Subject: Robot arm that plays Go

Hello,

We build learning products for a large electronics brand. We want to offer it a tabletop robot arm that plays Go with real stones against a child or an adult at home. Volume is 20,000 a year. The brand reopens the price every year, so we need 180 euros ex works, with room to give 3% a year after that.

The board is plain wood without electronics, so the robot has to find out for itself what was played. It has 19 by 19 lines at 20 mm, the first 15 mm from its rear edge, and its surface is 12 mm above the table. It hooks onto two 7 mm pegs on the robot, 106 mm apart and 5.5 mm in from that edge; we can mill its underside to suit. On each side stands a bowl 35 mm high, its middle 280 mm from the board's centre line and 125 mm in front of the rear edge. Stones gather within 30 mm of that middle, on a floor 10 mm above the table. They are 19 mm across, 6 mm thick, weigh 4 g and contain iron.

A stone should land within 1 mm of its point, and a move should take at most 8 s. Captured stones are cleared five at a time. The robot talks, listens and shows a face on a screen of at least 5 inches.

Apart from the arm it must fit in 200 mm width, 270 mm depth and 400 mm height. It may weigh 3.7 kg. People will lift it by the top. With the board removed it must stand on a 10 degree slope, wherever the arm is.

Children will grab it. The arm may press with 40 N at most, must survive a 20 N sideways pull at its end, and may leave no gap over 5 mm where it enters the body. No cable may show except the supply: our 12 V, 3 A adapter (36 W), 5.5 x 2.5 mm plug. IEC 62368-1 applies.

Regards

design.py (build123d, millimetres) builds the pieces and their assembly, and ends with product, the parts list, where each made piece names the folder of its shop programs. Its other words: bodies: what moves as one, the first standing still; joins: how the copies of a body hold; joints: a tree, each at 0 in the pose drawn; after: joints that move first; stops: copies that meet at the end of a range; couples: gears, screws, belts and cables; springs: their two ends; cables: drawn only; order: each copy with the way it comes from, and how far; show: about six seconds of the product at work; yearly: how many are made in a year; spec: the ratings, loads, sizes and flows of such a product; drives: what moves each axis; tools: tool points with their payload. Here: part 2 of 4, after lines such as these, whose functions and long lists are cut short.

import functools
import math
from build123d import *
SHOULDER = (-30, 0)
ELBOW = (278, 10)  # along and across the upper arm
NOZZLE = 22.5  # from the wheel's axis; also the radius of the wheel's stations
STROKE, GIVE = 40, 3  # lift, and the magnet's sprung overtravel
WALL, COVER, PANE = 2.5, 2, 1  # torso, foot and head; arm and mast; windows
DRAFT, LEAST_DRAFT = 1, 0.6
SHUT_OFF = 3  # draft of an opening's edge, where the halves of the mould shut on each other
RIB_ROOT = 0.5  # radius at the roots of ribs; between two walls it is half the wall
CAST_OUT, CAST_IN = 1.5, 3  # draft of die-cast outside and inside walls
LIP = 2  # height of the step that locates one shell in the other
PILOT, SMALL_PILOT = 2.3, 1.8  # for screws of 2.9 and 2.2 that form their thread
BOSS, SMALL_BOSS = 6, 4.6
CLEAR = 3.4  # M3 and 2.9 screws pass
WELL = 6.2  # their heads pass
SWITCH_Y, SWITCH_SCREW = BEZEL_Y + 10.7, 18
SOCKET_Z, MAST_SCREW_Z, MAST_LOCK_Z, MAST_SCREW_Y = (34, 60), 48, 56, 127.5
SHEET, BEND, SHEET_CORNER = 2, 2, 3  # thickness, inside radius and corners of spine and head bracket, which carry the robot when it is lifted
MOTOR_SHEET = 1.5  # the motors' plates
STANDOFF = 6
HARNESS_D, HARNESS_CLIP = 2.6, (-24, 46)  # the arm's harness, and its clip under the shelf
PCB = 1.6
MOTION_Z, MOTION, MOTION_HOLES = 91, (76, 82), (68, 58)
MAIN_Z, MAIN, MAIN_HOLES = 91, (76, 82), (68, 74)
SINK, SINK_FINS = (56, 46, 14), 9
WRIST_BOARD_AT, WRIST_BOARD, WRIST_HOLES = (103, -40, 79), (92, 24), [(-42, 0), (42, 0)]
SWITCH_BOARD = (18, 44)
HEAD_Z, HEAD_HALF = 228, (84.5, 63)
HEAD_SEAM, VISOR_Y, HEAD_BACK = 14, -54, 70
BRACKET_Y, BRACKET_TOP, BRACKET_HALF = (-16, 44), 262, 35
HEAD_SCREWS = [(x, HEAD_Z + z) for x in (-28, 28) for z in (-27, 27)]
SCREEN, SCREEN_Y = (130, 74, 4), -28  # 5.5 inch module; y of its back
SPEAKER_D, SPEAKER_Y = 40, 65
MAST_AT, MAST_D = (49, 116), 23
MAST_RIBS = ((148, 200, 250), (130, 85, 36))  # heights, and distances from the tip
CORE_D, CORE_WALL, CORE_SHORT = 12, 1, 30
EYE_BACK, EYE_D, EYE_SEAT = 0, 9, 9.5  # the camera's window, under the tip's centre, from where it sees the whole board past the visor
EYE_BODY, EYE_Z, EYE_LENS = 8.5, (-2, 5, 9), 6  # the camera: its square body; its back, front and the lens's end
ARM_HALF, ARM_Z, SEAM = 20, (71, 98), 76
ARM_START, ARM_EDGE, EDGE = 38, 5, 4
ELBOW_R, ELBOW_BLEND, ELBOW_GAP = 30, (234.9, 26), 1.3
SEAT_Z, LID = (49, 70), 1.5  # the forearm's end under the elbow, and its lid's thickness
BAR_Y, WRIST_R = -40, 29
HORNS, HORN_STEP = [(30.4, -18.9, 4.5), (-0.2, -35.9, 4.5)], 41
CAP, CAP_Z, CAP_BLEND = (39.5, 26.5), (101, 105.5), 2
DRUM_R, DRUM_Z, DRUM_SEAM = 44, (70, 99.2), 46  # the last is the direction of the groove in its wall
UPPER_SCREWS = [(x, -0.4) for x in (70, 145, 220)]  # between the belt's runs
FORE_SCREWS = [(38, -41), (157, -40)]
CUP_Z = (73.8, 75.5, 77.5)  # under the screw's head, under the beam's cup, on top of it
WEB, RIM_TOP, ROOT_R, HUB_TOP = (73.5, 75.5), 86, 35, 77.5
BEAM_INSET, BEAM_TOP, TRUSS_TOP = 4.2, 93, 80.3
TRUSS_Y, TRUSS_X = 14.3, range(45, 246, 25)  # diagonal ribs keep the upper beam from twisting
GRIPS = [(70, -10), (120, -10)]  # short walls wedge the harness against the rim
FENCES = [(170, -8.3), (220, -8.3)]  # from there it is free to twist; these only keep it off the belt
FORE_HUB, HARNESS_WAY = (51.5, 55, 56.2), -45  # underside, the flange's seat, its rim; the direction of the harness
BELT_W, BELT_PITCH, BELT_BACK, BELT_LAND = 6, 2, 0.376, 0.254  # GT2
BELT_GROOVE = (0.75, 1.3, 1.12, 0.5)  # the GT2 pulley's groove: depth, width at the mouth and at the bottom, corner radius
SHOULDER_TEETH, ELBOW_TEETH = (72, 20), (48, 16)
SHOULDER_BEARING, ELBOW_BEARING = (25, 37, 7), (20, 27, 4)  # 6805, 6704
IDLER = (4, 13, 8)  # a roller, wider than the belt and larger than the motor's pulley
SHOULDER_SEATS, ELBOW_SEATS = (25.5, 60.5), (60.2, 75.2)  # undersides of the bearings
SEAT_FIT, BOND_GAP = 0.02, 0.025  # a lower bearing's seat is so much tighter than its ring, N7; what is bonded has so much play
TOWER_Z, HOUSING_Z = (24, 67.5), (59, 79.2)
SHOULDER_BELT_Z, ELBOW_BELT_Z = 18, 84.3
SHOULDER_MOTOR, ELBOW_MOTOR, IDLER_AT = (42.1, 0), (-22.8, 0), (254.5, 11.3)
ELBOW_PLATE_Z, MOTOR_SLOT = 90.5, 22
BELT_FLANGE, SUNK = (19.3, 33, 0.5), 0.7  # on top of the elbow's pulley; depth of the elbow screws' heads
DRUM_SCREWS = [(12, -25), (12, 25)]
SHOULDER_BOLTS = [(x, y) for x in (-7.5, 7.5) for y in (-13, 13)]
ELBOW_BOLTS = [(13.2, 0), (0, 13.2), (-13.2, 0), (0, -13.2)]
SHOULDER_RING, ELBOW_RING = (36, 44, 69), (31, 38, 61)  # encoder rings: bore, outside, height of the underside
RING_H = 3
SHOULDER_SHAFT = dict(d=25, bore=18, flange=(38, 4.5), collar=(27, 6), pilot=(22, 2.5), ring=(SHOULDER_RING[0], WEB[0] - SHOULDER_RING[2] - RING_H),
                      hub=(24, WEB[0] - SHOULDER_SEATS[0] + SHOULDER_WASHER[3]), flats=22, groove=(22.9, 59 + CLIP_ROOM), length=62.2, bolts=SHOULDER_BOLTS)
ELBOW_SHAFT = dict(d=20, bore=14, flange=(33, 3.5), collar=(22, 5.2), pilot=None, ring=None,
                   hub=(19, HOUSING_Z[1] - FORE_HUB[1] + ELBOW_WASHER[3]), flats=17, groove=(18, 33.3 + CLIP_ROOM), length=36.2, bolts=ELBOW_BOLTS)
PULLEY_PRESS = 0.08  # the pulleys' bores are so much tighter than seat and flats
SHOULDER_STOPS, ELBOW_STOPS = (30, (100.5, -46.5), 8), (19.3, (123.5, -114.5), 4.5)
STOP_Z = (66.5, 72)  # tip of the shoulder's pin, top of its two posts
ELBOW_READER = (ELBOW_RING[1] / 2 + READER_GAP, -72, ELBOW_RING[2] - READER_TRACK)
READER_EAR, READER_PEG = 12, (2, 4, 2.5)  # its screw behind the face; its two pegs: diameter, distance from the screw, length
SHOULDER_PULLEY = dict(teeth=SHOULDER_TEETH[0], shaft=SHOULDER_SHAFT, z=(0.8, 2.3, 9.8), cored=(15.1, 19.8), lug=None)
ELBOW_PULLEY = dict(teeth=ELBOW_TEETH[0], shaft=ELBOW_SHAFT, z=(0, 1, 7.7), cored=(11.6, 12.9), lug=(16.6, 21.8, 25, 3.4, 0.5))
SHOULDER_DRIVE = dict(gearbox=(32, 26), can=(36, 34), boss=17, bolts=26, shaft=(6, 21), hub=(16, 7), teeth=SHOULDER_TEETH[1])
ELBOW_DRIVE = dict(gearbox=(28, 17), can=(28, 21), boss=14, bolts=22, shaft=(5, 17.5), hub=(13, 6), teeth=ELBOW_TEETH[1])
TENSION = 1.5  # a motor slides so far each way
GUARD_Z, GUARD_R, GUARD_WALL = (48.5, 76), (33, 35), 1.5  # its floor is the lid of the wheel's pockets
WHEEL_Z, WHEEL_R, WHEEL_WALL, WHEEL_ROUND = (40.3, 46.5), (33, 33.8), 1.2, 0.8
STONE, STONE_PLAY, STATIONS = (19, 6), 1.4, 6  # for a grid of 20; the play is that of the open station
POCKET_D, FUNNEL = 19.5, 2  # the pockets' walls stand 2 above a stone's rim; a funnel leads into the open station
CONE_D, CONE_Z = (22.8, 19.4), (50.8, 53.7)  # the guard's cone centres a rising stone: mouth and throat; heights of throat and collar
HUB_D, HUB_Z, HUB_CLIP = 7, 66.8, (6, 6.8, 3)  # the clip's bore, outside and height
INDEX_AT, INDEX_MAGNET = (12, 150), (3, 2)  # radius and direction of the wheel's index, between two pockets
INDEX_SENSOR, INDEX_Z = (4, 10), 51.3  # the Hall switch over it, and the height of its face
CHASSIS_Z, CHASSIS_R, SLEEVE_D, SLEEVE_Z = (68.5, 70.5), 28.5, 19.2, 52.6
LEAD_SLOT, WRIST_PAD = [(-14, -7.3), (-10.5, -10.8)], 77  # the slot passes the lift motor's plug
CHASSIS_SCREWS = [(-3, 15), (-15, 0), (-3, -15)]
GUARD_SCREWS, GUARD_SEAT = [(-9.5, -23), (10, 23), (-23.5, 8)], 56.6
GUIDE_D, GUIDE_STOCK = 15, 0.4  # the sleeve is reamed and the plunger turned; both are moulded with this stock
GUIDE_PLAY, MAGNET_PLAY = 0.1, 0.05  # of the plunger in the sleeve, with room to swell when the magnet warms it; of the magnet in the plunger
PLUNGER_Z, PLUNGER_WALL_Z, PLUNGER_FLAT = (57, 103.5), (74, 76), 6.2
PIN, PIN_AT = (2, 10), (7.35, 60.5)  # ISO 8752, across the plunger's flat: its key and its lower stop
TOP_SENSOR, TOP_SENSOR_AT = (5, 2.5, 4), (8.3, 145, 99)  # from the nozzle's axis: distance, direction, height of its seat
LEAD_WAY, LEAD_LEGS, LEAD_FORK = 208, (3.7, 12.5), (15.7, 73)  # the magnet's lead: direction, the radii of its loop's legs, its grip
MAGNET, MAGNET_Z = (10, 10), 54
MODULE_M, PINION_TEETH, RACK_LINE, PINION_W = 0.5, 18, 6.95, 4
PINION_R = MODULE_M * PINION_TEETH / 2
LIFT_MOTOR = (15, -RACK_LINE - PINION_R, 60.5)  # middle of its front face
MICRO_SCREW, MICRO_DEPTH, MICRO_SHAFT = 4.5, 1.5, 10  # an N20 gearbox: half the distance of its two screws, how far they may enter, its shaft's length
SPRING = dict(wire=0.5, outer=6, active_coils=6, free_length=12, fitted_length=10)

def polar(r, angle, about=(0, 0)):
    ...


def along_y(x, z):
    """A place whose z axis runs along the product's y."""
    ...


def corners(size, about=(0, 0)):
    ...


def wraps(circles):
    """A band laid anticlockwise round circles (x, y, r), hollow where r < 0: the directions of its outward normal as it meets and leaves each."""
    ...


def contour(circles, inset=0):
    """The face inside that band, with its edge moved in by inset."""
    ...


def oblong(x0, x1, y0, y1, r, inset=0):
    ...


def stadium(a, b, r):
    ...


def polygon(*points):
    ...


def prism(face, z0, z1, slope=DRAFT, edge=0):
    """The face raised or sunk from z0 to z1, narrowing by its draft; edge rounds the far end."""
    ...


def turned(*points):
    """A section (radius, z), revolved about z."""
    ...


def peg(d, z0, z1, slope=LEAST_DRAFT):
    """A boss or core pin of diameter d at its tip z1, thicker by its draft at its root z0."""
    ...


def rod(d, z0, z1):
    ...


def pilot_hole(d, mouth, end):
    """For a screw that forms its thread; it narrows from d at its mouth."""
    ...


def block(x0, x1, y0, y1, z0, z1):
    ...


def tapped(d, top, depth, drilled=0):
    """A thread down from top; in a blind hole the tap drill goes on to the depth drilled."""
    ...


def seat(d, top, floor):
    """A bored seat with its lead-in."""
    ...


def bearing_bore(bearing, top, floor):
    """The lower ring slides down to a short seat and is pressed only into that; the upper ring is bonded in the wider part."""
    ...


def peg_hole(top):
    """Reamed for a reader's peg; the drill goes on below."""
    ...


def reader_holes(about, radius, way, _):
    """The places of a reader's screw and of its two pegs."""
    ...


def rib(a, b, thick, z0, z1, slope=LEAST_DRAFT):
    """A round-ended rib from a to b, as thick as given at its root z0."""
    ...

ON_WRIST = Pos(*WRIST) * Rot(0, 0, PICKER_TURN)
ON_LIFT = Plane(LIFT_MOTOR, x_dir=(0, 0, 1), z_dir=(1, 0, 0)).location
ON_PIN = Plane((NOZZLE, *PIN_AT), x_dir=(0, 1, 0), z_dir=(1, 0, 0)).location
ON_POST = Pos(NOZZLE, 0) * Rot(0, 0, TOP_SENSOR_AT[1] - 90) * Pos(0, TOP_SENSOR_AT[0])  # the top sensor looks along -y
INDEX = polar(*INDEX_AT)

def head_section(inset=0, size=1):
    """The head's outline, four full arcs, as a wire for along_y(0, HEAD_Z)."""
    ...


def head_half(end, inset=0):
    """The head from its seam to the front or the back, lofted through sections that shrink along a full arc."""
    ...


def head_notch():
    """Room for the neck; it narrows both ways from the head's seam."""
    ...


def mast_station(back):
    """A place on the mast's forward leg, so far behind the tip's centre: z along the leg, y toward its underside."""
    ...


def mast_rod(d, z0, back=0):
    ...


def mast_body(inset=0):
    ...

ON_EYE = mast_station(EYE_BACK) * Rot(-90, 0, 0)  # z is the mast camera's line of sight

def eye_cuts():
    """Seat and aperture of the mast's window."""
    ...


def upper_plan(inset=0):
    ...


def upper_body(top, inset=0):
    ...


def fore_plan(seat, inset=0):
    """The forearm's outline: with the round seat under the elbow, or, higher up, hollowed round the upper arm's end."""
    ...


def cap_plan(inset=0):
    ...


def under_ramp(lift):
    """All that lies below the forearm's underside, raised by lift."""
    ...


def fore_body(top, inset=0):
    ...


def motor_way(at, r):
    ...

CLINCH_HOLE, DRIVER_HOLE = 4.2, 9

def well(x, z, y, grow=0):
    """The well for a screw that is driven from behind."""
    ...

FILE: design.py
def head_slice(inset, y0, y1):
    return along_y(0, HEAD_Z) * prism(Face(head_section(inset)), y0, y1, 0)


HEAD_WELLS = [(x, z, BRACKET_Y[1] + SHEET) for x, z in HEAD_SCREWS]


def make_head_shell():
    with BuildPart() as room:
        add(head_half(HEAD_BACK, WALL))
        add([well(*place, COVER) for place in HEAD_WELLS], mode=Mode.SUBTRACT)
        r = SPEAKER_D / 2  # the loudspeaker's seat
        add(along_y(0, HEAD_Z) * turned((r - 1.6, HEAD_BACK), (r + 2, HEAD_BACK), (r + 1.8, SPEAKER_Y - 2.5), (r + 0.15, SPEAKER_Y - 2.5), (r + 0.1, SPEAKER_Y), (r - 1.5, SPEAKER_Y)), mode=Mode.SUBTRACT)
    with BuildPart() as shell:
        add(head_half(HEAD_BACK))
        add(room.part, mode=Mode.SUBTRACT)
        add(head_slice(1.35, HEAD_SEAM - LIP, HEAD_SEAM) - head_slice(WALL - 0.1, HEAD_SEAM - LIP, HEAD_SEAM))
        add(head_notch(), mode=Mode.SUBTRACT)
        for x, z, y in HEAD_WELLS:
            add([well(x, z, y), along_y(x, z) * rod(CLEAR, y - 1, y + 3)], mode=Mode.SUBTRACT)
        with BuildSketch(Plane.XZ.offset(-HEAD_BACK)):  # grille
            for z in range(-15, 16, 5):
                with Locations((0, HEAD_Z + z)):
                    SlotOverall(2 * math.sqrt((r - 3) ** 2 - z * z), 2)
        extrude(amount=HEAD_BACK - SPEAKER_Y, mode=Mode.SUBTRACT)
    return shell.part


def make_visor():
    with BuildPart() as visor:
        add(head_half(VISOR_Y))
        add(head_half(VISOR_Y, WALL), mode=Mode.SUBTRACT)
        add(head_slice(1.25, HEAD_SEAM - LIP - 0.1, HEAD_SEAM + 1), mode=Mode.SUBTRACT)
        add(head_notch(), mode=Mode.SUBTRACT)
    return visor.part


RIBBON_Z, POST_FLOOR, CARRIER_TOP = HEAD_Z - 22, BRACKET_Y[1] - 11, HEAD_Z + 57.5


def make_screen_carrier():
    w, h, _ = SCREEN
    with BuildPart() as carrier:
        add(head_half(VISOR_Y, WALL + 0.1) & head_slice(0, SCREEN_Y, SCREEN_Y + COVER))  # its rim is bonded in the visor
        split(bisect_by=Plane.XY.offset(CARRIER_TOP), keep=Keep.BOTTOM)  # a flat for the gate
        with Locations(along_y(0, HEAD_Z)):  # ribs locate the screen
            for k in (-1, 1):
                add(rib((-45, k * (h / 2 + 0.9)), (45, k * (h / 2 + 0.9)), 1.4, SCREEN_Y, SCREEN_Y - 2.5))
                add(rib((k * (w / 2 + 0.9), -22), (k * (w / 2 + 0.9), 22), 1.4, SCREEN_Y, SCREEN_Y - 2.5))
        with Locations(*[along_y(x, z) for x, z in HEAD_SCREWS]):
            add([peg(WELL + 3.4, SCREEN_Y + 1, POST_FLOOR + COVER), peg(BOSS, POST_FLOOR, BRACKET_Y[1])])
            add([peg(WELL, SCREEN_Y, POST_FLOOR), pilot_hole(PILOT, BRACKET_Y[1], POST_FLOOR - 1)], mode=Mode.SUBTRACT)
        with BuildSketch(Plane.XZ.offset(-SCREEN_Y)):
            with Locations((0, RIBBON_Z)):
                SlotOverall(30, 10)
        extrude(amount=-COVER, mode=Mode.SUBTRACT)
    return carrier.part


@functools.cache
def make_mast_right():
    plate = Solid.extrude(polygon(*[(x, -12, z) for x, z in ((0, -0.7), (12, -0.85), (12, 0.85), (0, 0.7), (-12, 0.85), (-12, -0.85))]), (0, 24, 0))
    web, (back, front, _), half = plate & rod(MAST_D - COVER, -1, 1), EYE_Z, EYE_BODY / 2
    inside = mast_body(COVER / 2).split(Plane.YZ)  # what holds the camera ends in the middle of the wall
    with BuildPart() as cradle:  # the camera lies on one rib, between two more, and its lens passes a fourth
        add(Pos(0, 0, back - 0.8) * plate)
        add(Pos(0, 0, (back + front) / 2) * plate - block(-half - 0.05, half + 0.05, -12, 12, back, front))
        add(Pos(0, 0, front + 0.8) * plate - rod(EYE_LENS + 0.1, front - 1, front + 2))
        add(rod(EYE_D + 3, 8, 11))  # the window's boss
        add(block(-12, 12, -half - 0.8, half + 0.8, -12, 12), mode=Mode.INTERSECT)
    with BuildPart() as mast:
        add(mast_body())
        add(mast_body(COVER), mode=Mode.SUBTRACT)
        with Locations(*[Pos(0, 0, z) for z in MAST_RIBS[0]], *[mast_station(back) for back in MAST_RIBS[1]]):  # ribs close on the core, and are notched for the lead
            add(web - rod(CORE_D + 0.1, -1, 1) - block(-1.3, 1.3, -MAST_D, MAST_D, -1, 1))
        fillet(mast.edges(Select.NEW).filter_by(lambda edge: edge.length > 2), RIB_ROOT)
        split(bisect_by=Plane.YZ)
        add([mast_station(EYE_BACK + side * (half + 0.8)) * (plate - rod(5, -1, 1)) & inside for side in (-1, 1)])  # and on the camera
        fillet(mast.edges(Select.NEW).filter_by(lambda edge: edge.length > MAST_D - COVER), RIB_ROOT)
        add(ON_EYE * cradle.part & inside)
        add(eye_cuts(), mode=Mode.SUBTRACT)
    return mast.part


def make_mast_left():
    with BuildPart() as half:
        add(make_mast_right().mirror(Plane.YZ))
    return half.part


def make_mast_core():
    with BuildPart() as core:
        add(mast_rod(CORE_D, SOCKET_Z[0], CORE_SHORT))
        add(mast_rod(CORE_D - 2 * CORE_WALL, SOCKET_Z[0], CORE_SHORT), mode=Mode.SUBTRACT)
        add(along_y(0, MAST_SCREW_Z) * rod(CLEAR, -CORE_D, CORE_D), mode=Mode.SUBTRACT)
    return core.part


def make_mast_window():
    with BuildPart() as window:
        with BuildSketch():
            Circle(EYE_D / 2)
        extrude(amount=PANE)
    return window.part


# ======== Shoulder and elbow
SHAFT_CHAMFER, GROOVE_W, CLIP = 0.5, 1.3, 1.2
SLIDING_FIT = 0.01  # ground g6, so that the wave washer can preload the bearings


def shaft_profile(d, flange, collar, pilot, ring, hub, length, **_):
    """The outside of a joint's shaft as (radius, z), without its groove."""
    c, rim, r, tip = SHAFT_CHAMFER, flange[0] / 2 - 0.02, (d - SLIDING_FIT) / 2, hub[0] / 2
    spigot = [(pilot[0] / 2 - 0.02 - c, -pilot[1]), (pilot[0] / 2 - 0.02, c - pilot[1]), (pilot[0] / 2 - 0.02, 0)] if pilot else []
    edge = [(rim, flange[1])]
    if ring:  # the encoder ring's seat, and the shoulder that it stops on
        land = (ring[0] - BOND_GAP) / 2
        edge = [(rim, ring[1]), (land, ring[1]), (land, flange[1] - 0.3), (land - 0.3, flange[1])]
    return [*spigot, (rim - 0.3, 0), (rim, 0.3), *edge, (collar[0] / 2, flange[1]), (collar[0] / 2, collar[1]),
            (r, collar[1]), (r, hub[1] - c), (tip, hub[1]), (tip, length - c), (tip - c, length)]


def hollow_shaft(sizes):
    d, bore, length, across, (_, flats), (root, groove) = (sizes[k] for k in ("d", "bore", "length", "flats", "hub", "groove"))
    outside, far = shaft_profile(**sizes), groove + CLIP
    with BuildPart() as shaft:
        add(turned((bore / 2, outside[0][1]), *outside, (bore / 2, length)))
        add(turned((root / 2, far - GROOVE_W), (d, far - GROOVE_W), (d, far), (root / 2, far)), mode=Mode.SUBTRACT)  # DIN 471
        add([block(-d, d, across / 2, d, flats, length), block(-d, d, -d, -across / 2, flats, length)], mode=Mode.SUBTRACT)  # flats and knurl drive the pulley
        with Locations(*sizes["bolts"]):
            add(rod(3, 0, sizes["flange"][1]), mode=Mode.SUBTRACT)
    return shaft.part


def make_shoulder_shaft():
    return hollow_shaft(SHOULDER_SHAFT)


def make_elbow_shaft():
    return hollow_shaft(ELBOW_SHAFT)


def spacer_sizes(bearing, seats):
    return bearing[1] - 0.1, bearing[1] - 3, seats[1] - seats[0] - bearing[2]


def spacer(outside, bore, long):
    """It stands between the outer rings of a joint's two bearings."""
    with BuildPart() as sleeve:
        add(turned((bore / 2, 0), (outside / 2, 0), (outside / 2, long - 0.3), (outside / 2 - 0.3, long), (bore / 2, long)))
    return sleeve.part


def make_shoulder_spacer():
    return spacer(*spacer_sizes(SHOULDER_BEARING, SHOULDER_SEATS))


def make_elbow_spacer():
    return spacer(*spacer_sizes(ELBOW_BEARING, ELBOW_SEATS))


def pitch_radius(teeth):
    return teeth * BELT_PITCH / (2 * math.pi)


def toothed_rim(teeth, z0, z1):
    """A GT2 wheel; one groove lies on +x."""
    r, (deep, mouth, bottom, corner) = pitch_radius(teeth) - BELT_LAND, BELT_GROOVE
    with BuildSketch() as groove:
        Polygon((-deep, -bottom / 2), (0.3, -mouth / 2), (0.3, mouth / 2), (-deep, bottom / 2), align=None)
        fillet(groove.vertices().group_by(Axis.X)[0], corner)
    with BuildPart() as rim:
        with BuildSketch(Plane.XY.offset(z0)):
            Circle(r)
            with PolarLocations(r, teeth):
                add(groove.sketch, mode=Mode.SUBTRACT)
        extrude(amount=z1 - z0)
    return rim.part


def sector(r0, r1, half, inset=0):
    """A part of a ring, half degrees to each side of +x."""
    apex = (inset / math.sin(math.radians(half)), 0)
    ring = Face(Wire.make_circle(r1 - inset), [Wire.make_circle(r0 + inset)])
    return (ring & polygon(apex, polar(2 * r1, -half, apex), polar(2 * r1, half, apex))).face()


def joint_pulley(teeth, shaft, z, cored, lug):
    (hub, flange, top), r = z, pitch_radius(teeth)
    with BuildPart() as pulley:
        add(toothed_rim(teeth, flange, top))
        add(rod(2 * r + 2.2, hub, flange))
        if hub:  # it backs the wave washer
            add(rod(2 * cored[0] - 0.2, 0, hub))
        if lug:  # it meets the stops
            r0, r1, half, reach, web = lug
            add([prism(sector(cored[1] + 0.2, r0 + 1, half - 1), flange, -web), prism(sector(r0, r1, half), flange, -reach)])
            add(prism(sector(r0, r1, half, 1.5), -reach, hub), mode=Mode.SUBTRACT)
        room = turned((cored[0] - 0.05, hub), (cored[1] + 0.05, hub), (cored[1] - 0.07, top - 2), (cored[0] + 0.07, top - 2))
        add(room - [rib(polar(cored[0] - 1, a), polar(cored[1] + 1, a), 1.4, top - 1, hub - 1) for a in range(30, 360, 60)], mode=Mode.SUBTRACT)
        for grow, high, slope in ((0, top, 0), (0.4, 0.4, 45)):  # the bore, pressed on the shaft, and its lead-in
            with BuildSketch():
                Circle((shaft["hub"][0] - PULLEY_PRESS) / 2 + grow)
                Rectangle(2 * shaft["d"], shaft["flats"] - PULLEY_PRESS + 2 * grow, mode=Mode.INTERSECT)
            extrude(amount=high, taper=slope, mode=Mode.SUBTRACT)
    return pulley.part


def make_shoulder_pulley():
    return joint_pulley(**SHOULDER_PULLEY)


def make_elbow_pulley():
    return joint_pulley(**ELBOW_PULLEY)


def make_belt_flange():
    return ring(*BELT_FLANGE)


def motor_bolts(drive):
    return [polar(drive["bolts"] / 2, a) for a in (45, 135, 225, 315)]


def motor_plate_plan(drive):
    r, ear = drive["bolts"] / 2 + 4.2, 5
    return [(0.1, 0, r), (TENSION, MOTOR_SLOT, ear), (-TENSION, MOTOR_SLOT, ear), (-0.1, 0, r), (-TENSION, -MOTOR_SLOT, ear), (TENSION, -MOTOR_SLOT, ear)]


def motor_plate(drive):
    with BuildPart() as plate:
        with BuildSketch():
            add(contour(motor_plate_plan(drive)))
            Circle(drive["boss"] / 2 + 0.1, mode=Mode.SUBTRACT)
            with Locations(*motor_bolts(drive)):
                Circle(CLEAR / 2, mode=Mode.SUBTRACT)
            with Locations((0, -MOTOR_SLOT), (0, MOTOR_SLOT)):  # slots set the belt's tension
                SlotCenterToCenter(2 * TENSION, CLEAR, mode=Mode.SUBTRACT)
        extrude(amount=MOTOR_SHEET)
    return plate.part


def make_shoulder_motor_plate():
    return motor_plate(SHOULDER_DRIVE)


def make_elbow_motor_plate():
    return motor_plate(ELBOW_DRIVE)


# ======== Upper arm
def drum_gap():
    return prism(oblong(ARM_START - 4.5, 2 * DRUM_R, -ARM_HALF - 1.5, ARM_HALF + 1.5, 2), DRUM_Z[0] - 1, DRUM_Z[1] + 1, SHUT_OFF)


def drum_slot(grow=0):
    """In its top, from the elbow's motor to the arm's gap, so that the drum comes off sideways."""
    return stadium((ELBOW_MOTOR[0] - TENSION, 0), (DRUM_R, 0), 14.6 + grow)


ELBOW_MOTOR_SCREWS = [(ELBOW_MOTOR[0], y) for y in (-MOTOR_SLOT, MOTOR_SLOT)]


def make_drum():
    low, top = DRUM_Z
    with BuildPart() as drum:
        add(prism(Face(Wire.make_circle(DRUM_R)), low, top, LEAST_DRAFT, 1))
        add(prism(Face(Wire.make_circle(DRUM_R - COVER)), low, top - 1.8, LEAST_DRAFT, COVER / 2), mode=Mode.SUBTRACT)
        add(drum_gap(), mode=Mode.SUBTRACT)
        with Locations(Rot(0, 0, DRUM_SEAM) * Pos(DRUM_R, 0, low) * Rot(0, -DRAFT, 0)):
            add(prism(polygon((-0.5, 0), (0.5, -1), (0.5, 1)), -1, top - low + 1, 0), mode=Mode.SUBTRACT)
        add(prism(drum_slot(), top - 3, top + 1, 0), mode=Mode.SUBTRACT)
        with Locations(*ELBOW_MOTOR_SCREWS):  # the belt's tension is set through these
            add(rod(WELL, top - 3, top + 1), mode=Mode.SUBTRACT)
        with Locations(*DRUM_SCREWS):
            add(peg(WELL + 3.2, top - 1, RIM_TOP))
            fillet(drum.edges(Select.NEW), RIB_ROOT)
            add([peg(WELL, top, RIM_TOP + 2), rod(CLEAR, RIM_TOP, top)], mode=Mode.SUBTRACT)
    return drum.part


ELBOW_PINS = [polar(ELBOW_STOPS[0], a, ELBOW) for a in ELBOW_STOPS[1]]
GATE_LANDS = [(0, 36), (ELBOW[0], 36)]  # where the metal enters the casting
IDLER_Z = ELBOW_BELT_Z - IDLER[2] / 2


def cup(floor, grow=0):
    """The room in a beam for the well of a cover's screw; with grow, the metal round it."""
    return peg(8.8 + 2 * grow, floor, CUP_Z[2] if grow else CUP_Z[1], CAST_OUT if floor < SEAT_Z[1] else CAST_IN)


def upper_beam_casting():
    (low, floor), (x, r) = WEB, ELBOW_BLEND
    plan = [(0, 0, ROOT_R + BEAM_INSET), (ROOT_R + 0.2, -ARM_HALF - 2, -2), (*ELBOW, ELBOW_R), (x, ARM_HALF + r, -r), (ROOT_R + 0.2, ARM_HALF + 2, -2)]
    with BuildPart() as beam:
        add(prism(contour(plan, BEAM_INSET), low, BEAM_TOP, CAST_OUT))
        add(prism(contour(plan, BEAM_INSET + 2), BEAM_TOP, floor, 2, 0.8), mode=Mode.SUBTRACT)
        with BuildSketch(Plane.XZ):  # the rim is lower round the root, under the motor's plate
            Polygon((-DRUM_R, RIM_TOP), (14, RIM_TOP), (28, BEAM_TOP), (-DRUM_R, BEAM_TOP), align=None)
        extrude(amount=DRUM_R, both=True, mode=Mode.SUBTRACT)
        add(peg(39, low, HUB_TOP, CAST_IN))
        for side in (-1, 1):  # the side walls run on to the hub
            add(rib((14, side * TRUSS_Y), (ROOT_R - 1, side * TRUSS_Y), 2.8, low, BEAM_TOP - 1, CAST_OUT))
        nodes = [(18, 4), *[(x, TRUSS_Y if k % 2 else -TRUSS_Y) for k, x in enumerate(TRUSS_X)]]
        for a, b in zip(nodes, nodes[1:]):
            add(rib(a, b, 2.4, low, TRUSS_TOP, CAST_OUT))
        add(rib(nodes[-1], IDLER_AT, 2.4, low, IDLER_Z - 1, CAST_OUT))
        for x, y in GRIPS + FENCES:
            add(rib((x - 3, y), (x + 3, y), 2.3, low, RIM_TOP, CAST_OUT))
        add(Pos(SHOULDER_STOPS[0], 0) * peg(SHOULDER_STOPS[2], low, STOP_Z[0], CAST_OUT))  # meets the frame's posts
        with Locations(ELBOW):  # the elbow's bearing housing
            add(turned((0, HOUSING_Z[0]), (16.3, HOUSING_Z[0]), (16.7, low), (15.8, low), (15.6, HOUSING_Z[1]), (0, HOUSING_Z[1])))
        for places, d, top in ((ELBOW_MOTOR_SCREWS, 5.6, ELBOW_PLATE_Z), (DRUM_SCREWS, 6, RIM_TOP), ([IDLER_AT], 2 * IDLER[0], IDLER_Z), (ELBOW_PINS, ELBOW_STOPS[2], floor + 3.8)):
            with Locations(*places):
                add(peg(d, low, top, CAST_OUT))
        with Locations(*UPPER_SCREWS):
            add(cup(low, 1.8))
            add([cup(low), peg(CLEAR, CUP_Z[1], CUP_Z[2], CAST_IN)], mode=Mode.SUBTRACT)
        with Locations(*GATE_LANDS):
            add(prism(oblong(-5, 5, -2, 0, 0.5), low, floor + 0.5, 0))
        add(prism(motor_way(ELBOW_MOTOR, 7.2), HUB_TOP, low, CAST_IN), mode=Mode.SUBTRACT)
        add(peg(SHOULDER_SHAFT["pilot"][0] - 1, HUB_TOP, low, CAST_IN), mode=Mode.SUBTRACT)  # cored, with stock for boring
        with Locations(ELBOW):
            add(turned((0, HOUSING_Z[0]), (12.1, HOUSING_Z[0]), (12.2, ELBOW_SEATS[0] + 0.4), (12.5, ELBOW_SEATS[0] + 0.4), (13.2, HOUSING_Z[1]), (0, HOUSING_Z[1])), mode=Mode.SUBTRACT)
    return beam.part


def make_upper_beam():
    with BuildPart() as beam:
        add(upper_beam_casting())
        add(rod(SHOULDER_SHAFT["pilot"][0], WEB[0], HUB_TOP), mode=Mode.SUBTRACT)
        with Locations(ELBOW):
            add(bearing_bore(ELBOW_BEARING, HOUSING_Z[1], ELBOW_SEATS[0]), mode=Mode.SUBTRACT)
            r, end, stop = (ELBOW_RING[0] - BOND_GAP) / 2, HOUSING_Z[0], ELBOW_RING[2] + RING_H  # the encoder ring's spigot and shoulder
            add(turned((r - 0.4, end), (r + 3, end), (r + 3, stop), (r, stop), (r, end + 0.4)), mode=Mode.SUBTRACT)
        with Locations(*SHOULDER_BOLTS):
            add(rod(CLEAR, WEB[0], HUB_TOP), mode=Mode.SUBTRACT)
        with Locations(*ELBOW_MOTOR_SCREWS):
            add(tapped(3, ELBOW_PLATE_Z, 6, 7.5), mode=Mode.SUBTRACT)
        with Locations(*DRUM_SCREWS):
            add(tapped(3, RIM_TOP, 7.5, 9), mode=Mode.SUBTRACT)
        with Locations(IDLER_AT):
            add(tapped(IDLER[0], IDLER_Z, 10), mode=Mode.SUBTRACT)
    return beam.part


def root_cut(top):
    """The covers end inside the drum."""
    return prism(oblong(-10, ARM_START, -2 * ARM_HALF, 2 * ARM_HALF, 2), SEAM + (-2 if top else 3), ARM_Z[1] + 1 if top else ARM_Z[0] - 1, SHUT_OFF)


def cover_boss():
    return peg(BOSS, ARM_Z[1] - 1, CUP_Z[2]) - pilot_hole(PILOT, CUP_Z[2], ARM_Z[1] - COVER - 0.5)


def cover_well(floor):
    return [peg(WELL - 0.2, floor - 1, CUP_Z[0]), rod(CLEAR, floor, CUP_Z[1])]


def make_upper_cover():
    with BuildPart() as cover:
        add(upper_body(True))
        add(upper_body(True, COVER), mode=Mode.SUBTRACT)
        add(prism(upper_plan(0.98), SEAM, SEAM + 1.6, 0), mode=Mode.SUBTRACT)
        add(root_cut(True), mode=Mode.SUBTRACT)
        with Locations(*UPPER_SCREWS):
            add(cover_boss())
    return cover.part


def make_upper_tray():
    with BuildPart() as tray:
        add(upper_body(False))
        add(prism(upper_plan(1.06), SEAM, SEAM + 1.5, 0))
        add([upper_body(False, COVER), prism(upper_plan(COVER), SEAM, SEAM + 2, 0)], mode=Mode.SUBTRACT)
        add(root_cut(False), mode=Mode.SUBTRACT)
        add(Pos(*ELBOW) * rod(ELBOW_RING[1] + 0.6, ARM_Z[0], SEAM), mode=Mode.SUBTRACT)  # it passes over the encoder ring
        with Locations(*UPPER_SCREWS):
            add(peg(8.5, ARM_Z[0] + 1, CUP_Z[1]))
            add(cover_well(ARM_Z[0]), mode=Mode.SUBTRACT)
    return tray.part


# ======== Forearm
ELBOW_POST, ELBOW_PEGS = reader_holes((0, 0), *ELBOW_READER)
WRIST_POSTS = [(WRIST_BOARD_AT[0] + x, WRIST_BOARD_AT[1] + y) for x, y in WRIST_HOLES]


def fore_beam_casting():
    low, floor = WEB[0] - ARM_Z[0], WEB[1] - ARM_Z[0]
    with BuildPart() as room:
        add(prism(fore_plan(True, BEAM_INSET + 2.2), RIM_TOP, SEAT_Z[0], CAST_OUT))
        add(under_ramp(floor), mode=Mode.SUBTRACT)
    with BuildPart() as beam:
        add(prism(fore_plan(True, BEAM_INSET), SEAT_Z[0], RIM_TOP))
        add(under_ramp(RIM_TOP - ARM_Z[0] - 1), mode=Mode.INTERSECT)
        add(room.part, mode=Mode.SUBTRACT)
        add(peg(37, *FORE_HUB[::2], CAST_IN))
        add(prism(oblong(BEAM_INSET - ELBOW_R - 0.2, BEAM_INSET - ELBOW_R + 2, -5, 5, 0.5), FORE_HUB[0], FORE_HUB[0] + 2.6, 0))  # land for the gate
        add(rib(*ELBOW_PEGS, 6.4, FORE_HUB[0], ELBOW_READER[2], CAST_IN))  # the reader's post
        with Locations(*WRIST_POSTS):
            add(peg(5.4, SEAT_Z[0], WRIST_BOARD_AT[2], CAST_OUT))
        with Locations(*FORE_SCREWS):
            add(cup(SEAT_Z[0], 1.8))
        with Locations(*[ON_WRIST * Pos(*p) for p in CHASSIS_SCREWS]):
            add(peg(7, WEB[0], WRIST_PAD, CAST_IN))
            add(peg(CLEAR, WRIST_PAD, WEB[0], CAST_IN), mode=Mode.SUBTRACT)
        add(under_ramp(low), mode=Mode.SUBTRACT)
        with Locations(*FORE_SCREWS):
            add([cup(SEAT_Z[0]), peg(CLEAR, CUP_Z[1], CUP_Z[2], CAST_IN)], mode=Mode.SUBTRACT)
        with Locations(ON_WRIST):  # room for the wheel's motor, the plunger and their leads
            add(prism(contour([(0, 0, 9.3), (32, 0, 13.5)]), RIM_TOP, WEB[0] - 1, CAST_OUT), mode=Mode.SUBTRACT)
            add([rib(*LEAD_SLOT, 6.8, WEB[1], WEB[0], CAST_IN), rib((0, 0), INDEX, 5.5, WEB[1], WEB[0], CAST_IN)], mode=Mode.SUBTRACT)
        add(prism(stadium((100, BAR_Y), (130, BAR_Y), 6), WEB[1], WEB[0], CAST_IN), mode=Mode.SUBTRACT)
        add(peg(ELBOW_SHAFT["bore"] + 2, FORE_HUB[2], FORE_HUB[0], CAST_IN), mode=Mode.SUBTRACT)
        add(prism(stadium(polar(5, HARNESS_WAY), polar(28, HARNESS_WAY), 2.4), FORE_HUB[2], FORE_HUB[0], CAST_IN), mode=Mode.SUBTRACT)  # the harness passes under the flange
    return beam.part

def make_fore_beam():
    with BuildPart() as beam:
        add(fore_beam_casting())
        add(rod(ELBOW_SHAFT["flange"][0], *FORE_HUB[1:]), mode=Mode.SUBTRACT)  # centres the flange
        with Locations(*ELBOW_BOLTS):  # for ISO 10642 M3
            add(turned((0, FORE_HUB[0]), (3.4 + SUNK, FORE_HUB[0]), (CLEAR / 2, FORE_HUB[0] + 1.7 + SUNK), (CLEAR / 2, FORE_HUB[1]), (0, FORE_HUB[1])), mode=Mode.SUBTRACT)
        with Locations(ELBOW_POST):
            add(tapped(3, ELBOW_READER[2], 7), mode=Mode.SUBTRACT)
        with Locations(*ELBOW_PEGS):
            add(peg_hole(ELBOW_READER[2]), mode=Mode.SUBTRACT)
        with Locations(*WRIST_POSTS):
            add(tapped(3, WRIST_BOARD_AT[2], 6.5, 8), mode=Mode.SUBTRACT)
    return beam.part


def seam_band(inset, z0, z1):
    return prism(fore_plan(False, inset), z0, z1, 0) + prism(cap_plan(inset - 0.3), z0, z1, 0)


def horn_step(top, gap=0):
    """Inside this cone the forearm's seam steps down to the elbow's seat."""
    return peg(2 * (HORN_STEP + gap), top, SEAT_Z[1], SHUT_OFF)


def make_fore_cover():
    with BuildPart() as cover:
        add(fore_body(True))
        add(fore_body(True, COVER), mode=Mode.SUBTRACT)
        add(block(-50, 300, -100, 50, SEAT_Z[0], SEAM) - horn_step(SEAM + 1), mode=Mode.SUBTRACT)
        add(seam_band(0.98, SEAM, SEAM + 1.6) - rod(2 * HORN_STEP + 2.5, SEAM - 1, SEAM + 2), mode=Mode.SUBTRACT)
        with Locations(*FORE_SCREWS):
            add(cover_boss())
    return cover.part


def wrist_opening():
    return ON_WRIST * prism(contour([(0, 0, 19.3), (NOZZLE, 0, 9.6)]), ARM_Z[0] - 1, ARM_Z[0] + COVER + 0.5, 0)


def lid_plan(inset):
    return (fore_plan(True, inset) & Face(Wire.make_circle(HORN_STEP + 1.2 - inset))).face()


def make_elbow_lid():
    with BuildPart() as lid:
        with BuildSketch(Plane.XY.offset(SEAT_Z[1] - LID)):
            add(lid_plan(1.3))
            Circle(ELBOW_RING[1] / 2 + 0.5, mode=Mode.SUBTRACT)  # it passes over the encoder ring
        extrude(amount=LID)
    return lid.part


def make_fore_tray():
    with BuildPart() as wells:
        with Locations(*FORE_SCREWS):
            add(peg(8.5, SEAT_Z[0], CUP_Z[1]))
        add(under_ramp(1), mode=Mode.SUBTRACT)
    with BuildPart() as tray:
        add(fore_body(False))
        add(seam_band(1.06, SEAM, SEAM + 1.5) - rod(2 * HORN_STEP + 3.5, SEAM - 1, SEAM + 2))
        add([fore_body(False, COVER), seam_band(COVER, SEAM, SEAM + 2)], mode=Mode.SUBTRACT)
        add(horn_step(SEAM + 3, 0.1), mode=Mode.SUBTRACT)  # the seat lies lower, under the upper arm's end
        add(prism(lid_plan(1.15), SEAT_Z[1] - LID, SEAT_Z[1] + 1, 0), mode=Mode.SUBTRACT)  # rebate for the lid
        add(wrist_opening(), mode=Mode.SUBTRACT)
        add(wells.part)
        with Locations(*FORE_SCREWS):
            add(cover_well(SEAT_Z[0]), mode=Mode.SUBTRACT)
    return tray.part


def make_wrist_cap():
    with BuildPart() as cap:
        add(prism(cap_plan(), *CAP_Z, 2, 1.5))
        add(prism(cap_plan(2.1), CAP_Z[0], CAP_Z[0] - LIP, 0))  # spigot
        add(prism(cap_plan(3.2), CAP_Z[0] - LIP, PLUNGER_Z[1]), mode=Mode.SUBTRACT)
    return cap.part


# ======== Picker
MICRO_HOLES = ((-MICRO_SCREW, 1.8), (0, 4.2), (MICRO_SCREW, 1.8))  # a micro gearbox's two screws and its boss
MOTOR_WALL = 1.8  # under the heads of these screws


def pinion_way(end):
    """From the motor's wall out through the sleeve: room for the heads of the motor's screws, for the pinion's hub and teeth, and a square window to the rack."""
    (x, y, z), face = LIFT_MOTOR, NOZZLE - PINION_W / 2 - 0.3
    rounds = ((-MICRO_SCREW, 3.6, MOTOR_WALL), (MICRO_SCREW, 3.6, MOTOR_WALL), (0, 6.2, MOTOR_WALL), (0, 2 * (PINION_R + MODULE_M) + 0.6, face - x))
    return [*[ON_LIFT * Pos(place, 0) * rod(d, start, end) for place, d, start in rounds], block(face, x + end, y, -4, z - 4.4, z + 4.4)]


def chassis_moulding():
    (low, top), (x, y, z), (wide, thick, _), seat_z = CHASSIS_Z, LIFT_MOTOR, TOP_SENSOR, TOP_SENSOR_AT[2]
    with BuildPart() as chassis:
        add(prism(contour([(0, 0, CHASSIS_R), (NOZZLE, 0, 10.2)]), low, top))
        add(Pos(NOZZLE, 0) * peg(SLEEVE_D, low, SLEEVE_Z))  # the plunger's sleeve; its end centres the guard's cone
        add(prism(oblong(x - 0.1, x + MOTOR_WALL + 0.3, y - 6, -4, 0.4), low, z - 6.7, LEAST_DRAFT))  # the lift motor's wall
        with Locations(*CHASSIS_SCREWS):
            add([peg(BOSS, low, WEB[0]), peg(BOSS, low, low - 1.5)])
            add(rod(PILOT, low - 1.5, WEB[0]), mode=Mode.SUBTRACT)
        with Locations(*GUARD_SCREWS):
            add(peg(SMALL_BOSS, low, GUARD_SEAT))
            add(pilot_hole(SMALL_PILOT, GUARD_SEAT, low), mode=Mode.SUBTRACT)
        with Locations(ON_POST):  # the top sensor stands so high that it sees the plunger only when this is raised
            add(prism(oblong(-wide / 2 - 1.7, wide / 2 + 1.7, 0, thick + 1.7, 0.8), top, seat_z + 2, LEAST_DRAFT))
            add(prism(oblong(-1.7, 1.7, -2, thick - 0.5, 0.8), seat_z, top, LEAST_DRAFT), mode=Mode.SUBTRACT)
            add(block(-wide / 2 - 0.05, wide / 2 + 0.05, -1, thick + 0.05, seat_z, seat_z + 2), mode=Mode.SUBTRACT)
        with Locations(INDEX):  # the index sensor's well
            add(peg(INDEX_SENSOR[0] + 2.6, low, INDEX_Z - 0.8))
            add([peg(INDEX_SENSOR[0] + 0.05, top, INDEX_Z), rod(INDEX_SENSOR[0] - 1, INDEX_Z - 1, INDEX_Z)], mode=Mode.SUBTRACT)
        with Locations(*[polar(1.6, LEAD_WAY + side, polar(LEAD_FORK[0], LEAD_WAY, (NOZZLE, 0))) for side in (-90, 90)]):  # a fork grips the magnet's leads
            add(peg(2, top, LEAD_FORK[1] + 2))
        add(rib(*LEAD_SLOT, 6.2, low, WEB[1] + 0.5))  # a collar lines the beam's slot
        add(rib(*LEAD_SLOT, 3.8, WEB[1] + 0.5, low), mode=Mode.SUBTRACT)
        add(Pos(NOZZLE, 0) * sleeve_cores(), mode=Mode.SUBTRACT)
        for place, d in MICRO_HOLES:
            add([Pos(place, 0) * rod(d, low, top), ON_LIFT * Pos(place, 0) * rod(d, -1, MOTOR_WALL)], mode=Mode.SUBTRACT)
        with Locations((-MICRO_SCREW, 0), (MICRO_SCREW, 0)):  # seats for the screws' heads
            add(rod(3.6, low, top - MOTOR_WALL), mode=Mode.SUBTRACT)
        add([*pinion_way(20), ON_PIN * rod(PIN[0], -PIN[1], PIN[1])], mode=Mode.SUBTRACT)
    return chassis.part


def sleeve_cores():
    """Two pins meet in the sleeve's middle."""
    d, middle = GUIDE_D - GUIDE_STOCK, (SLEEVE_Z + CHASSIS_Z[1]) / 2
    return peg(d, SLEEVE_Z, middle) + peg(d, CHASSIS_Z[1], middle)


def make_picker_chassis():
    with BuildPart() as chassis:
        add(chassis_moulding())
        with Locations((NOZZLE, 0)):
            add(seat(GUIDE_D, CHASSIS_Z[1], SLEEVE_Z - 1), mode=Mode.SUBTRACT)
    return chassis.part


MAGNET_STOP = MAGNET_Z + MAGNET[1] + GIVE  # the end of the magnet's guide


def plunger_cores():
    """Below, the magnet's guide, the spring's room and a keyhole that passes the magnet's plug; above, the way for the stem's head and the lead."""
    (low, top), (under, over), r = PLUNGER_Z, PLUNGER_WALL_Z, (MAGNET[0] - GUIDE_STOCK) / 2
    keyhole = prism(stadium((0, 0), polar(2.7, LEAD_WAY), 1.65), under - 1, over, 0)
    notch = Rot(0, 0, LEAD_WAY) * prism(oblong(0, GUIDE_D, -1.6, 1.6, 0.5), top + 1, top - 5)
    return [turned((0, low - 1), (r + 0.12, low - 1), (r, MAGNET_STOP), (4.5, MAGNET_STOP), (4.4, under), (0, under)) + keyhole, peg(9, top + 1, over) + notch]


def plunger_moulding():
    """A round rack: its teeth lie within the cylinder, which is so guided all round."""
    (low, top), m, r = PLUNGER_Z, MODULE_M, (GUIDE_D + GUIDE_STOCK) / 2
    pitch, lean, stop = math.pi * m, math.tan(math.radians(20)), PIN_AT[1] + PIN[0] / 2 + STROKE
    gaps = [LIFT_MOTOR[2] + (k + 0.5) * pitch for k in range(-2, int((top - LIFT_MOTOR[2]) / pitch))]
    flank = [(y, pitch / 4 + 0.03 - (y + RACK_LINE) * lean) for y in (1.25 * m - RACK_LINE, -r - 0.1)]
    with BuildPart() as plunger:
        add(rod(2 * r, low, top))
        with BuildSketch(Plane.YZ):
            for z in gaps:
                Polygon(*[(y, z + side * half) for side, (y, half) in zip((1, 1, -1, -1), flank + flank[::-1])], align=None)
        extrude(amount=r, both=True, mode=Mode.SUBTRACT)
        with BuildSketch(Plane.XY.offset(low)):  # the flat for the pin, with draft toward both sides
            Polygon((0, PLUNGER_FLAT), (r, PLUNGER_FLAT - 0.08), (r, r + 1), (-r, r + 1), (-r, PLUNGER_FLAT - 0.08), align=None)
        extrude(amount=stop - low, mode=Mode.SUBTRACT)
        add(plunger_cores(), mode=Mode.SUBTRACT)
    return plunger.part


def make_plunger():
    (low, top), r = PLUNGER_Z, (GUIDE_D - GUIDE_PLAY) / 2
    with BuildPart() as plunger:
        add(plunger_moulding())
        add(turned((0, low), (r - 0.4, low), (r, low + 0.4), (r, top), (0, top)), mode=Mode.INTERSECT)
        add(rod(MAGNET[0] + MAGNET_PLAY, low, MAGNET_STOP), mode=Mode.SUBTRACT)
    return plunger.part


def d_bore(z0, z1):
    """For a 3 mm shaft with a flat toward +y."""
    return rod(2.97, z0, z1) - block(-2, 2, 0.985, 2, z0, z1)


PINION_HUB = 2.3


def make_pinion():
    m, base = MODULE_M, PINION_R * math.cos(math.radians(20))
    involute = lambda r: math.tan(a := math.acos(min(base / r, 1))) - a
    half = lambda r: math.degrees((math.pi * m / 4 - 0.03) / PINION_R + involute(PINION_R) - involute(r))
    radii = (PINION_R - 1.25 * m, base, PINION_R - 0.1, PINION_R + 0.1, PINION_R + 0.3, PINION_R + m)
    tooth = [(r, -half(r)) for r in radii] + [(r, half(r)) for r in radii[::-1]]
    with BuildPart() as pinion:
        with BuildSketch():
            Polygon(*[polar(r, a + 360 * k / PINION_TEETH) for k in range(PINION_TEETH) for r, a in tooth], align=None)
        extrude(amount=PINION_W / 2, both=True)
        add(rod(5.6, -PINION_W / 2 - PINION_HUB, 0))
        add(d_bore(-PINION_W / 2 - PINION_HUB, PINION_W / 2), mode=Mode.SUBTRACT)
    return pinion.part


def make_nozzle_spring():
    with BuildPart() as spring:
        with BuildSketch():
            Circle(SPRING["outer"] / 2)
            Circle(SPRING["outer"] / 2 - SPRING["wire"], mode=Mode.SUBTRACT)
        extrude(amount=SPRING["fitted_length"])
    return spring.part


def guard_body(inset=0):
    """A cup, with a slight swell round the nozzle, under the cap's column."""
    (low, top), (r0, r1) = GUARD_Z, GUARD_R
    with BuildPart() as body:
        add(turned((0, low + inset), (r0 - inset, low + inset), (r1 - inset, top), (0, top)))
        if inset:
            fillet(body.edges().group_by(Axis.Z)[0], inset / 2)
        add(Pos(NOZZLE, 0) * peg(CONE_D[0] + 2.4 - 2 * inset, top, low + inset))
    return body.part


def guard_notches():
    """Where the forearm and the cap's column cross the guard's rim."""
    return [ON_WRIST.inverse() * prism(plan, GUARD_Z[1] + 1, ARM_Z[0] - 0.3, SHUT_OFF) for plan in (fore_plan(True, -0.7), cap_plan(-1.1))]


def make_guard():
    low, (mouth, throat), (waist, collar), (x, y, z) = GUARD_Z[0], CONE_D, CONE_Z, LIFT_MOTOR
    with BuildPart() as guard:
        add(guard_body())
        add(guard_body(GUARD_WALL), mode=Mode.SUBTRACT)
        add(guard_notches(), mode=Mode.SUBTRACT)
        with Locations((NOZZLE, 0)):  # the cone that centres the stone, and the collar that takes the sleeve's end
            add(peg(throat + 3.2, low + 1, collar))
            add(turned((0, low), (mouth / 2, low), (throat / 2, waist), (throat / 2, collar - 0.4), (throat / 2 + 0.4, collar), (0, collar)), mode=Mode.SUBTRACT)
        add(peg(HUB_D + 3.8, low + 1, low + 3))  # bush for the wheel's hub
        fillet(guard.edges(Select.NEW), RIB_ROOT)
        add(rod(HUB_D + 0.8, low, low + 3), mode=Mode.SUBTRACT)
        add(rib((x + MICRO_SHAFT + 1.4, y), (x + MICRO_SHAFT + 8, y), 1.6, low + 1, z + 1.5) & guard_body(0.5))  # keeps the pinion on its shaft
        with Locations(*GUARD_SCREWS):
            add(peg(7.4, low + 1, GUARD_SEAT))
            fillet(guard.edges(Select.NEW), RIB_ROOT)
            add([peg(4.8, low, GUARD_SEAT - GUARD_WALL), rod(2.5, low, GUARD_SEAT)], mode=Mode.SUBTRACT)
    return guard.part


POCKETS = [polar(NOZZLE, 360 * k / STATIONS) for k in range(1, STATIONS)]


def stone_gate(grow=0):
    return stadium((NOZZLE, 0), (2 * NOZZLE, 0), STONE[0] / 2 + STONE_PLAY + grow)


def stone_pocket():
    """Its dished floor centres the stone, and its wall stands above the stone's rim."""
    (low, top), r = WHEEL_Z, POCKET_D / 2
    floor = low + WHEEL_WALL
    return turned((0, floor), (3, floor), (r - 0.03, floor + 2.1), (r + 0.03, top - 0.6), (r + 0.45, top), (0, top))


def index_pocket():
    return Pos(*INDEX) * rod(INDEX_MAGNET[0] + 0.05, WHEEL_Z[1] - INDEX_MAGNET[1], WHEEL_Z[1])


def make_stone_wheel():
    (low, top), (r0, r1), end = WHEEL_Z, WHEEL_R, CHASSIS_Z[1] - MICRO_SHAFT
    neck, step = HUB_CLIP[0] / 2, HUB_Z - HUB_CLIP[2]
    with BuildPart() as wheel:
        add(turned((2.25, low), (r0, low), (r1, top), (HUB_D / 2 + 0.2, top), (HUB_D / 2, step), (neck, step), (neck, HUB_Z), (0, HUB_Z), (0, end - 1.5), (2, end - 1.5)))
        with Locations(*POCKETS):
            add(stone_pocket(), mode=Mode.SUBTRACT)
        add(index_pocket(), mode=Mode.SUBTRACT)
        add([prism(stone_gate(FUNNEL), low, low + FUNNEL, 45), prism(stone_gate(), low + FUNNEL, top)], mode=Mode.SUBTRACT)  # the open station
        with BuildSketch() as hollows:  # cored from below, with round corners
            Circle(r0 - WHEEL_WALL - WHEEL_ROUND)
            Circle(HUB_D / 2 + 0.7 + WHEEL_ROUND, mode=Mode.SUBTRACT)
            with Locations(*POCKETS):
                Circle(POCKET_D / 2 + WHEEL_WALL + WHEEL_ROUND, mode=Mode.SUBTRACT)
            with Locations(INDEX):
                Circle(INDEX_MAGNET[0] / 2 + WHEEL_WALL + WHEEL_ROUND, mode=Mode.SUBTRACT)
            add(stone_gate(FUNNEL + 0.8 + WHEEL_ROUND), mode=Mode.SUBTRACT)
            offset(amount=WHEEL_ROUND)
        add([prism(face, low, top - 1.5) for face in hollows.sketch.faces()], mode=Mode.SUBTRACT)
        add(rib((-HUB_D, 0), (HUB_D, 0), 1, HUB_Z, end + 0.8), mode=Mode.SUBTRACT)  # slit, which the clip closes on the shaft
        add(d_bore(end, HUB_Z), mode=Mode.SUBTRACT)
    return wheel.part


# ======== Boards and heat sink
def board(size, holes, d=3.2):
    with BuildPart() as pcb:
        with BuildSketch():
            RectangleRounded(*size, 2)
            with Locations(*holes):
                Circle(d / 2, mode=Mode.SUBTRACT)
        extrude(amount=PCB)
    return pcb.part


SWITCH_HOLES = [(0, -SWITCH_SCREW), (0, SWITCH_SCREW)]


def make_motion_board():
    return board(MOTION, corners(MOTION_HOLES))


def make_main_board():
    return board(MAIN, corners(MAIN_HOLES))


def make_wrist_board():
    return board(WRIST_BOARD, WRIST_HOLES)


def make_switch_board():
    return board(SWITCH_BOARD, SWITCH_HOLES, 2.4)


def sink_outline():
    half, high, thick, base = SINK[0] / 2, SINK[2], 1.5, 2.5
    starts = [-half + k * (2 * half - thick) / (SINK_FINS - 1) for k in range(SINK_FINS)]
    comb = [p for x in starts for p in ((x, base), (x, high), (x + thick, high), (x + thick, base))]
    return [(-half, 0), (half, 0), *comb[1:-1][::-1]]


def make_heat_sink():
    with BuildPart() as sink:
        with BuildSketch(Plane.XZ):
            Polygon(*sink_outline(), align=None)
        extrude(amount=SINK[1] / 2, both=True)
    return sink.part


# ======== Bought parts
def screw(d, long, head, high, point=0.35):
    """A pan or button head screw with its recess; a long point makes it a thread-forming screw."""
    with BuildPart() as part:
        add(turned((0, -long), (max(d / 2 - point, 0.1 * d), -long), (d / 2, point - long), (d / 2, 0), (head / 2, 0), (head / 2, 0.4 * high), (0.42 * head, 0.78 * high), (0.28 * head, high), (0, high)))
        with BuildSketch(Plane.XY.offset(high)):
            Rectangle(0.5 * head, 0.13 * head)
            Rectangle(0.13 * head, 0.5 * head)
        extrude(amount=-0.55 * high, mode=Mode.SUBTRACT)
    return part.part


def make_pan_screw(long):
    return screw(3, long, 5.6, 2.4)


def make_micro_screw():
    return screw(1.6, 3, 3.2, 1.3, 0.2)


def make_motor_screw():
    return screw(3, 5, 5.7, 1.65)


def make_button_screw(long):
    return screw(4, long, 7.6, 2.2, 0.5)


def make_shell_screw(long):
    return screw(2.9, long, 5.5, 2.4, 2.3)


def make_small_screw():
    return screw(2.2, 6.5, 4.2, 1.8, 1.8)


def keyed(solid, across):
    with BuildPart() as part:
        add(solid)
        with BuildSketch():
            RegularPolygon(across / 2, 6, major_radius=False)
        extrude(amount=-1.3, mode=Mode.SUBTRACT)
    return part.part


def make_flange_screw():
    return keyed(turned((0, -6), (1.2, -6), (1.5, -5.7), (1.5, -1.86), (3.36, 0), (0, 0)), 2)


def make_set_screw():
    return keyed(turned((0, -4), (1.15, -4), (1.5, -3.65), (1.5, 0), (0, 0)), 1.5)


def ring(bore, outside, high):
    with BuildPart() as part:
        add(turned((bore / 2, 0), (outside / 2, 0), (outside / 2, high), (bore / 2, high)))
    return part.part


def make_standoff():
    return ring(3, CLINCH_HOLE, STANDOFF)


CLIP_HIGH = 2.3  # from the clip's pad to the harness's middle


def make_harness_clip():
    way = Pos(0, 0, CLIP_HIGH) * Rot(0, 90, 0)
    with BuildPart() as clip:
        add([block(-5, 5, -5, 5, 0, 0.9), way * rod(HARNESS_D + 1.6, -3, 3)])
        add([way * rod(HARNESS_D, -3, 3), block(-3, 3, -1, 1, CLIP_HIGH, 6)], mode=Mode.SUBTRACT)
    return clip.part


def make_hub_clip():
    with BuildPart() as clip:
        add(ring(*HUB_CLIP))
        add(block(-1, 1, 0, HUB_D, 0, HUB_CLIP[2]), mode=Mode.SUBTRACT)
    return clip.part


def make_liner(shaft):
    """Its flange lies on the shaft's end, and the harness runs over its rounded mouth."""
    r, long = shaft["bore"] / 2, shaft["length"]
    with BuildPart() as liner:
        add(turned((r - 0.5, 0), (r - 0.05, 0), (r - 0.05, long), (r + 1, long), (r + 1, long + 1), (r - 0.5, long + 1)))
        fillet(liner.edges().group_by(Axis.Z)[-1].sort_by(SortBy.RADIUS)[0], 1)
    return liner.part


def make_encoder_ring(bore, outside, _):
    return ring(bore, outside, RING_H)


def make_clinch_nut():
    return turned((1.5, -0.9), (CLINCH_HOLE / 2, -0.9), (CLINCH_HOLE / 2, 0), (3.15, 0), (3.15, 1.5), (1.5, 1.5))


def make_rubber_foot():
    return turned((0, -3), (5, -3), (6, 0), (0, 0))


def make_buffer(pin, long):
    """It grips its pin by being stretched."""
    return ring(0.96 * pin, pin + 1.8, long)


def make_inner_ring(bore, outside, wide):
    return ring(bore, bore + 0.3 * (outside - bore), wide)


def make_outer_ring(bore, outside, wide):
    """With its shields, which stand back from the faces."""
    shield, race, r = bore / 2 + 0.15 * (outside - bore) + 0.05, outside / 2 - 0.2 * (outside - bore), outside / 2
    return turned((shield, 0.3), (race, 0.3), (race, 0), (r - 0.2, 0), (r, 0.2), (r, wide - 0.2), (r - 0.2, wide), (race, wide), (race, wide - 0.3), (shield, wide - 0.3))


def make_wave_washer(bore, outside, thick, high):
    wave = (high - thick) / 2
    edges = [Edge.make_spline([(*polar(d / 2, a), wave + wave * math.cos(math.radians(3 * a))) for a in range(0, 360, 10)], periodic=True) for d in (bore, outside)]
    with BuildPart() as washer:
        extrude(Face.make_surface_from_curves(*edges), amount=thick, dir=(0, 0, 1))
    return washer.part


def make_circlip(groove, back, lug, gap):
    r, across = groove / 2, gap / 2 + 2
    with BuildPart() as clip:
        with BuildSketch():
            with Locations((0, 0.2 * back)):
                Circle(r + 0.8 * back)
            with Locations((-across, -0.6 * r), (across, -0.6 * r)):
                Rectangle(4, r + lug, align=(Align.CENTER, Align.MAX))
            Circle(r + lug, mode=Mode.INTERSECT)
            Circle(r, mode=Mode.SUBTRACT)
            Rectangle(gap, r + 2 * lug, align=(Align.CENTER, Align.MAX), mode=Mode.SUBTRACT)
            with Locations(*[(x, -math.sqrt((r + lug - 2) ** 2 - across**2)) for x in (-across, across)]):
                Circle(1, mode=Mode.SUBTRACT)
        extrude(amount=CLIP)
    return clip.part


def make_gear_motor(drive):
    """It stands on its flange at z = 0, shaft down; the socket is on top."""
    (d, gears), (can, long) = drive["gearbox"], drive["can"]
    top = gears + long
    with BuildPart() as motor:
        add(turned((0, -2), (drive["boss"] / 2, -2), (drive["boss"] / 2, 0), (d / 2, 0), (d / 2, gears - 0.5), (d / 2 - 0.5, gears), (can / 2, gears + 0.5), (can / 2, top - 1), (can / 2 - 1, top), (0, top)))
        add(block(-2.5, 2.5, -8, 8, top, top + 2))
        add(rod(drive["shaft"][0] + 0.1, -2, 6), mode=Mode.SUBTRACT)
        with Locations(*motor_bolts(drive)):
            add(rod(3, 0, 5), mode=Mode.SUBTRACT)
    return motor.part


def make_motor_shaft(drive):
    d, long = drive["shaft"]
    with BuildPart() as shaft:
        add(rod(d, -long, 6))
        add(block(d / 2 - 0.5, d, -d, d, -long, -3), mode=Mode.SUBTRACT)
    return shaft.part


def make_motor_pulley(drive):
    d, hub = drive["hub"]
    with BuildPart() as pulley:
        add([rod(d, 0, hub + 1), toothed_rim(drive["teeth"], hub + 1, hub + 8), rod(d, hub + 8, hub + 9)])
        add([rod(drive["shaft"][0], 0, hub + 9), *[Rot(0, 0, a) * Pos(0, 0, hub / 2) * Rot(0, 90, 0) * rod(3, 0, d) for a in (0, 90)]], mode=Mode.SUBTRACT)
    return pulley.part


# Each belt runs anticlockwise round its wheels' pitch circles: the joint's pulley first, the motor's last
SHOULDER_WHEELS = [(*SHOULDER, pitch_radius(SHOULDER_TEETH[0])), (*SHOULDER_MOTOR, pitch_radius(SHOULDER_TEETH[1]))]
ELBOW_WHEELS = [(*ELBOW, pitch_radius(ELBOW_TEETH[0])), (*IDLER_AT, -IDLER[1] / 2 - BELT_BACK), (*ELBOW_MOTOR, pitch_radius(ELBOW_TEETH[1]))]


def belt_teeth(wheels, groove):
    """The belt's toothed side, with a tooth in the first wheel's groove at that angle; and the angle of a tooth on the last wheel."""
    runs, wrap = [], wraps(wheels)
    for k, ((x, y, r), (a, b)) in enumerate(zip(wheels, wrap)):
        after = wheels[(k + 1) % len(wheels)]
        runs += [((x, y), r, a, math.radians(b - a) * r, True), ((x, y), r, b, math.dist(polar(r, b, (x, y)), polar(after[2], b, after[:2])), False)]
    length = sum(run[3] for run in runs)
    count = round(length / BELT_PITCH)
    pitch, start = length / count, math.radians((groove - wrap[0][0]) % 360) * wheels[0][2]

    def point(s, depth):
        s %= length
        for centre, r, angle, long, bent in runs:
            if s <= long:
                return polar(r - depth, angle + math.degrees(s / r), centre) if bent else polar(s, angle + 90, polar(r - depth, angle, centre))
            s -= long
    outline = [point(start + k * pitch + s, BELT_LAND + depth) for k in range(count) for s, depth in ((-0.6, 0), (-0.25, 0.7), (0.25, 0.7), (0.6, 0))]
    return outline, wrap[-1][0] + math.degrees((start - sum(run[3] for run in runs[:-2])) % pitch / wheels[-1][2]), length


def make_belt(wheels, groove):
    with BuildPart() as belt:
        extrude(Face(contour(wheels, -BELT_BACK).outer_wire(), [Wire.make_polygon(belt_teeth(wheels, groove)[0])]), amount=BELT_W, dir=(0, 0, 1))
    return belt.part


def make_encoder_reader():
    d, apart, long = READER_PEG
    with BuildPart() as reader:
        add([block(0, 8, -5, 5, 0, 8), block(8, READER_EAR, -5, 5, 0, 2), prism(stadium((READER_EAR, -apart), (READER_EAR, apart), 3), 0, 2, 0)])
        add(Pos(READER_EAR, 0) * rod(3.2, 0, 2), mode=Mode.SUBTRACT)
        with Locations((READER_EAR, -apart), (READER_EAR, apart)):
            add(turned((0, -long), (d / 2 - 0.3, -long), (d / 2 - 0.01, 0.3 - long), (d / 2 - 0.01, 0), (0, 0)))
    return reader.part


def micro_gearbox():
    """12 x 10 spur gearbox; its front lies on z = 0."""
    with BuildPart() as box:
        add([block(-6, 6, -5, 5, -1.5, 0), block(-6, 6, -5, 5, -9, -8), rod(4, 0, 0.8), block(-5.5, 5.5, -4, 4, -8, -1.5)])
        add(rod(3.06, -4, 1), mode=Mode.SUBTRACT)
        with Locations((-MICRO_SCREW, 0), (MICRO_SCREW, 0)):
            add(rod(1.6, -MICRO_DEPTH, 0), mode=Mode.SUBTRACT)
    return box.part
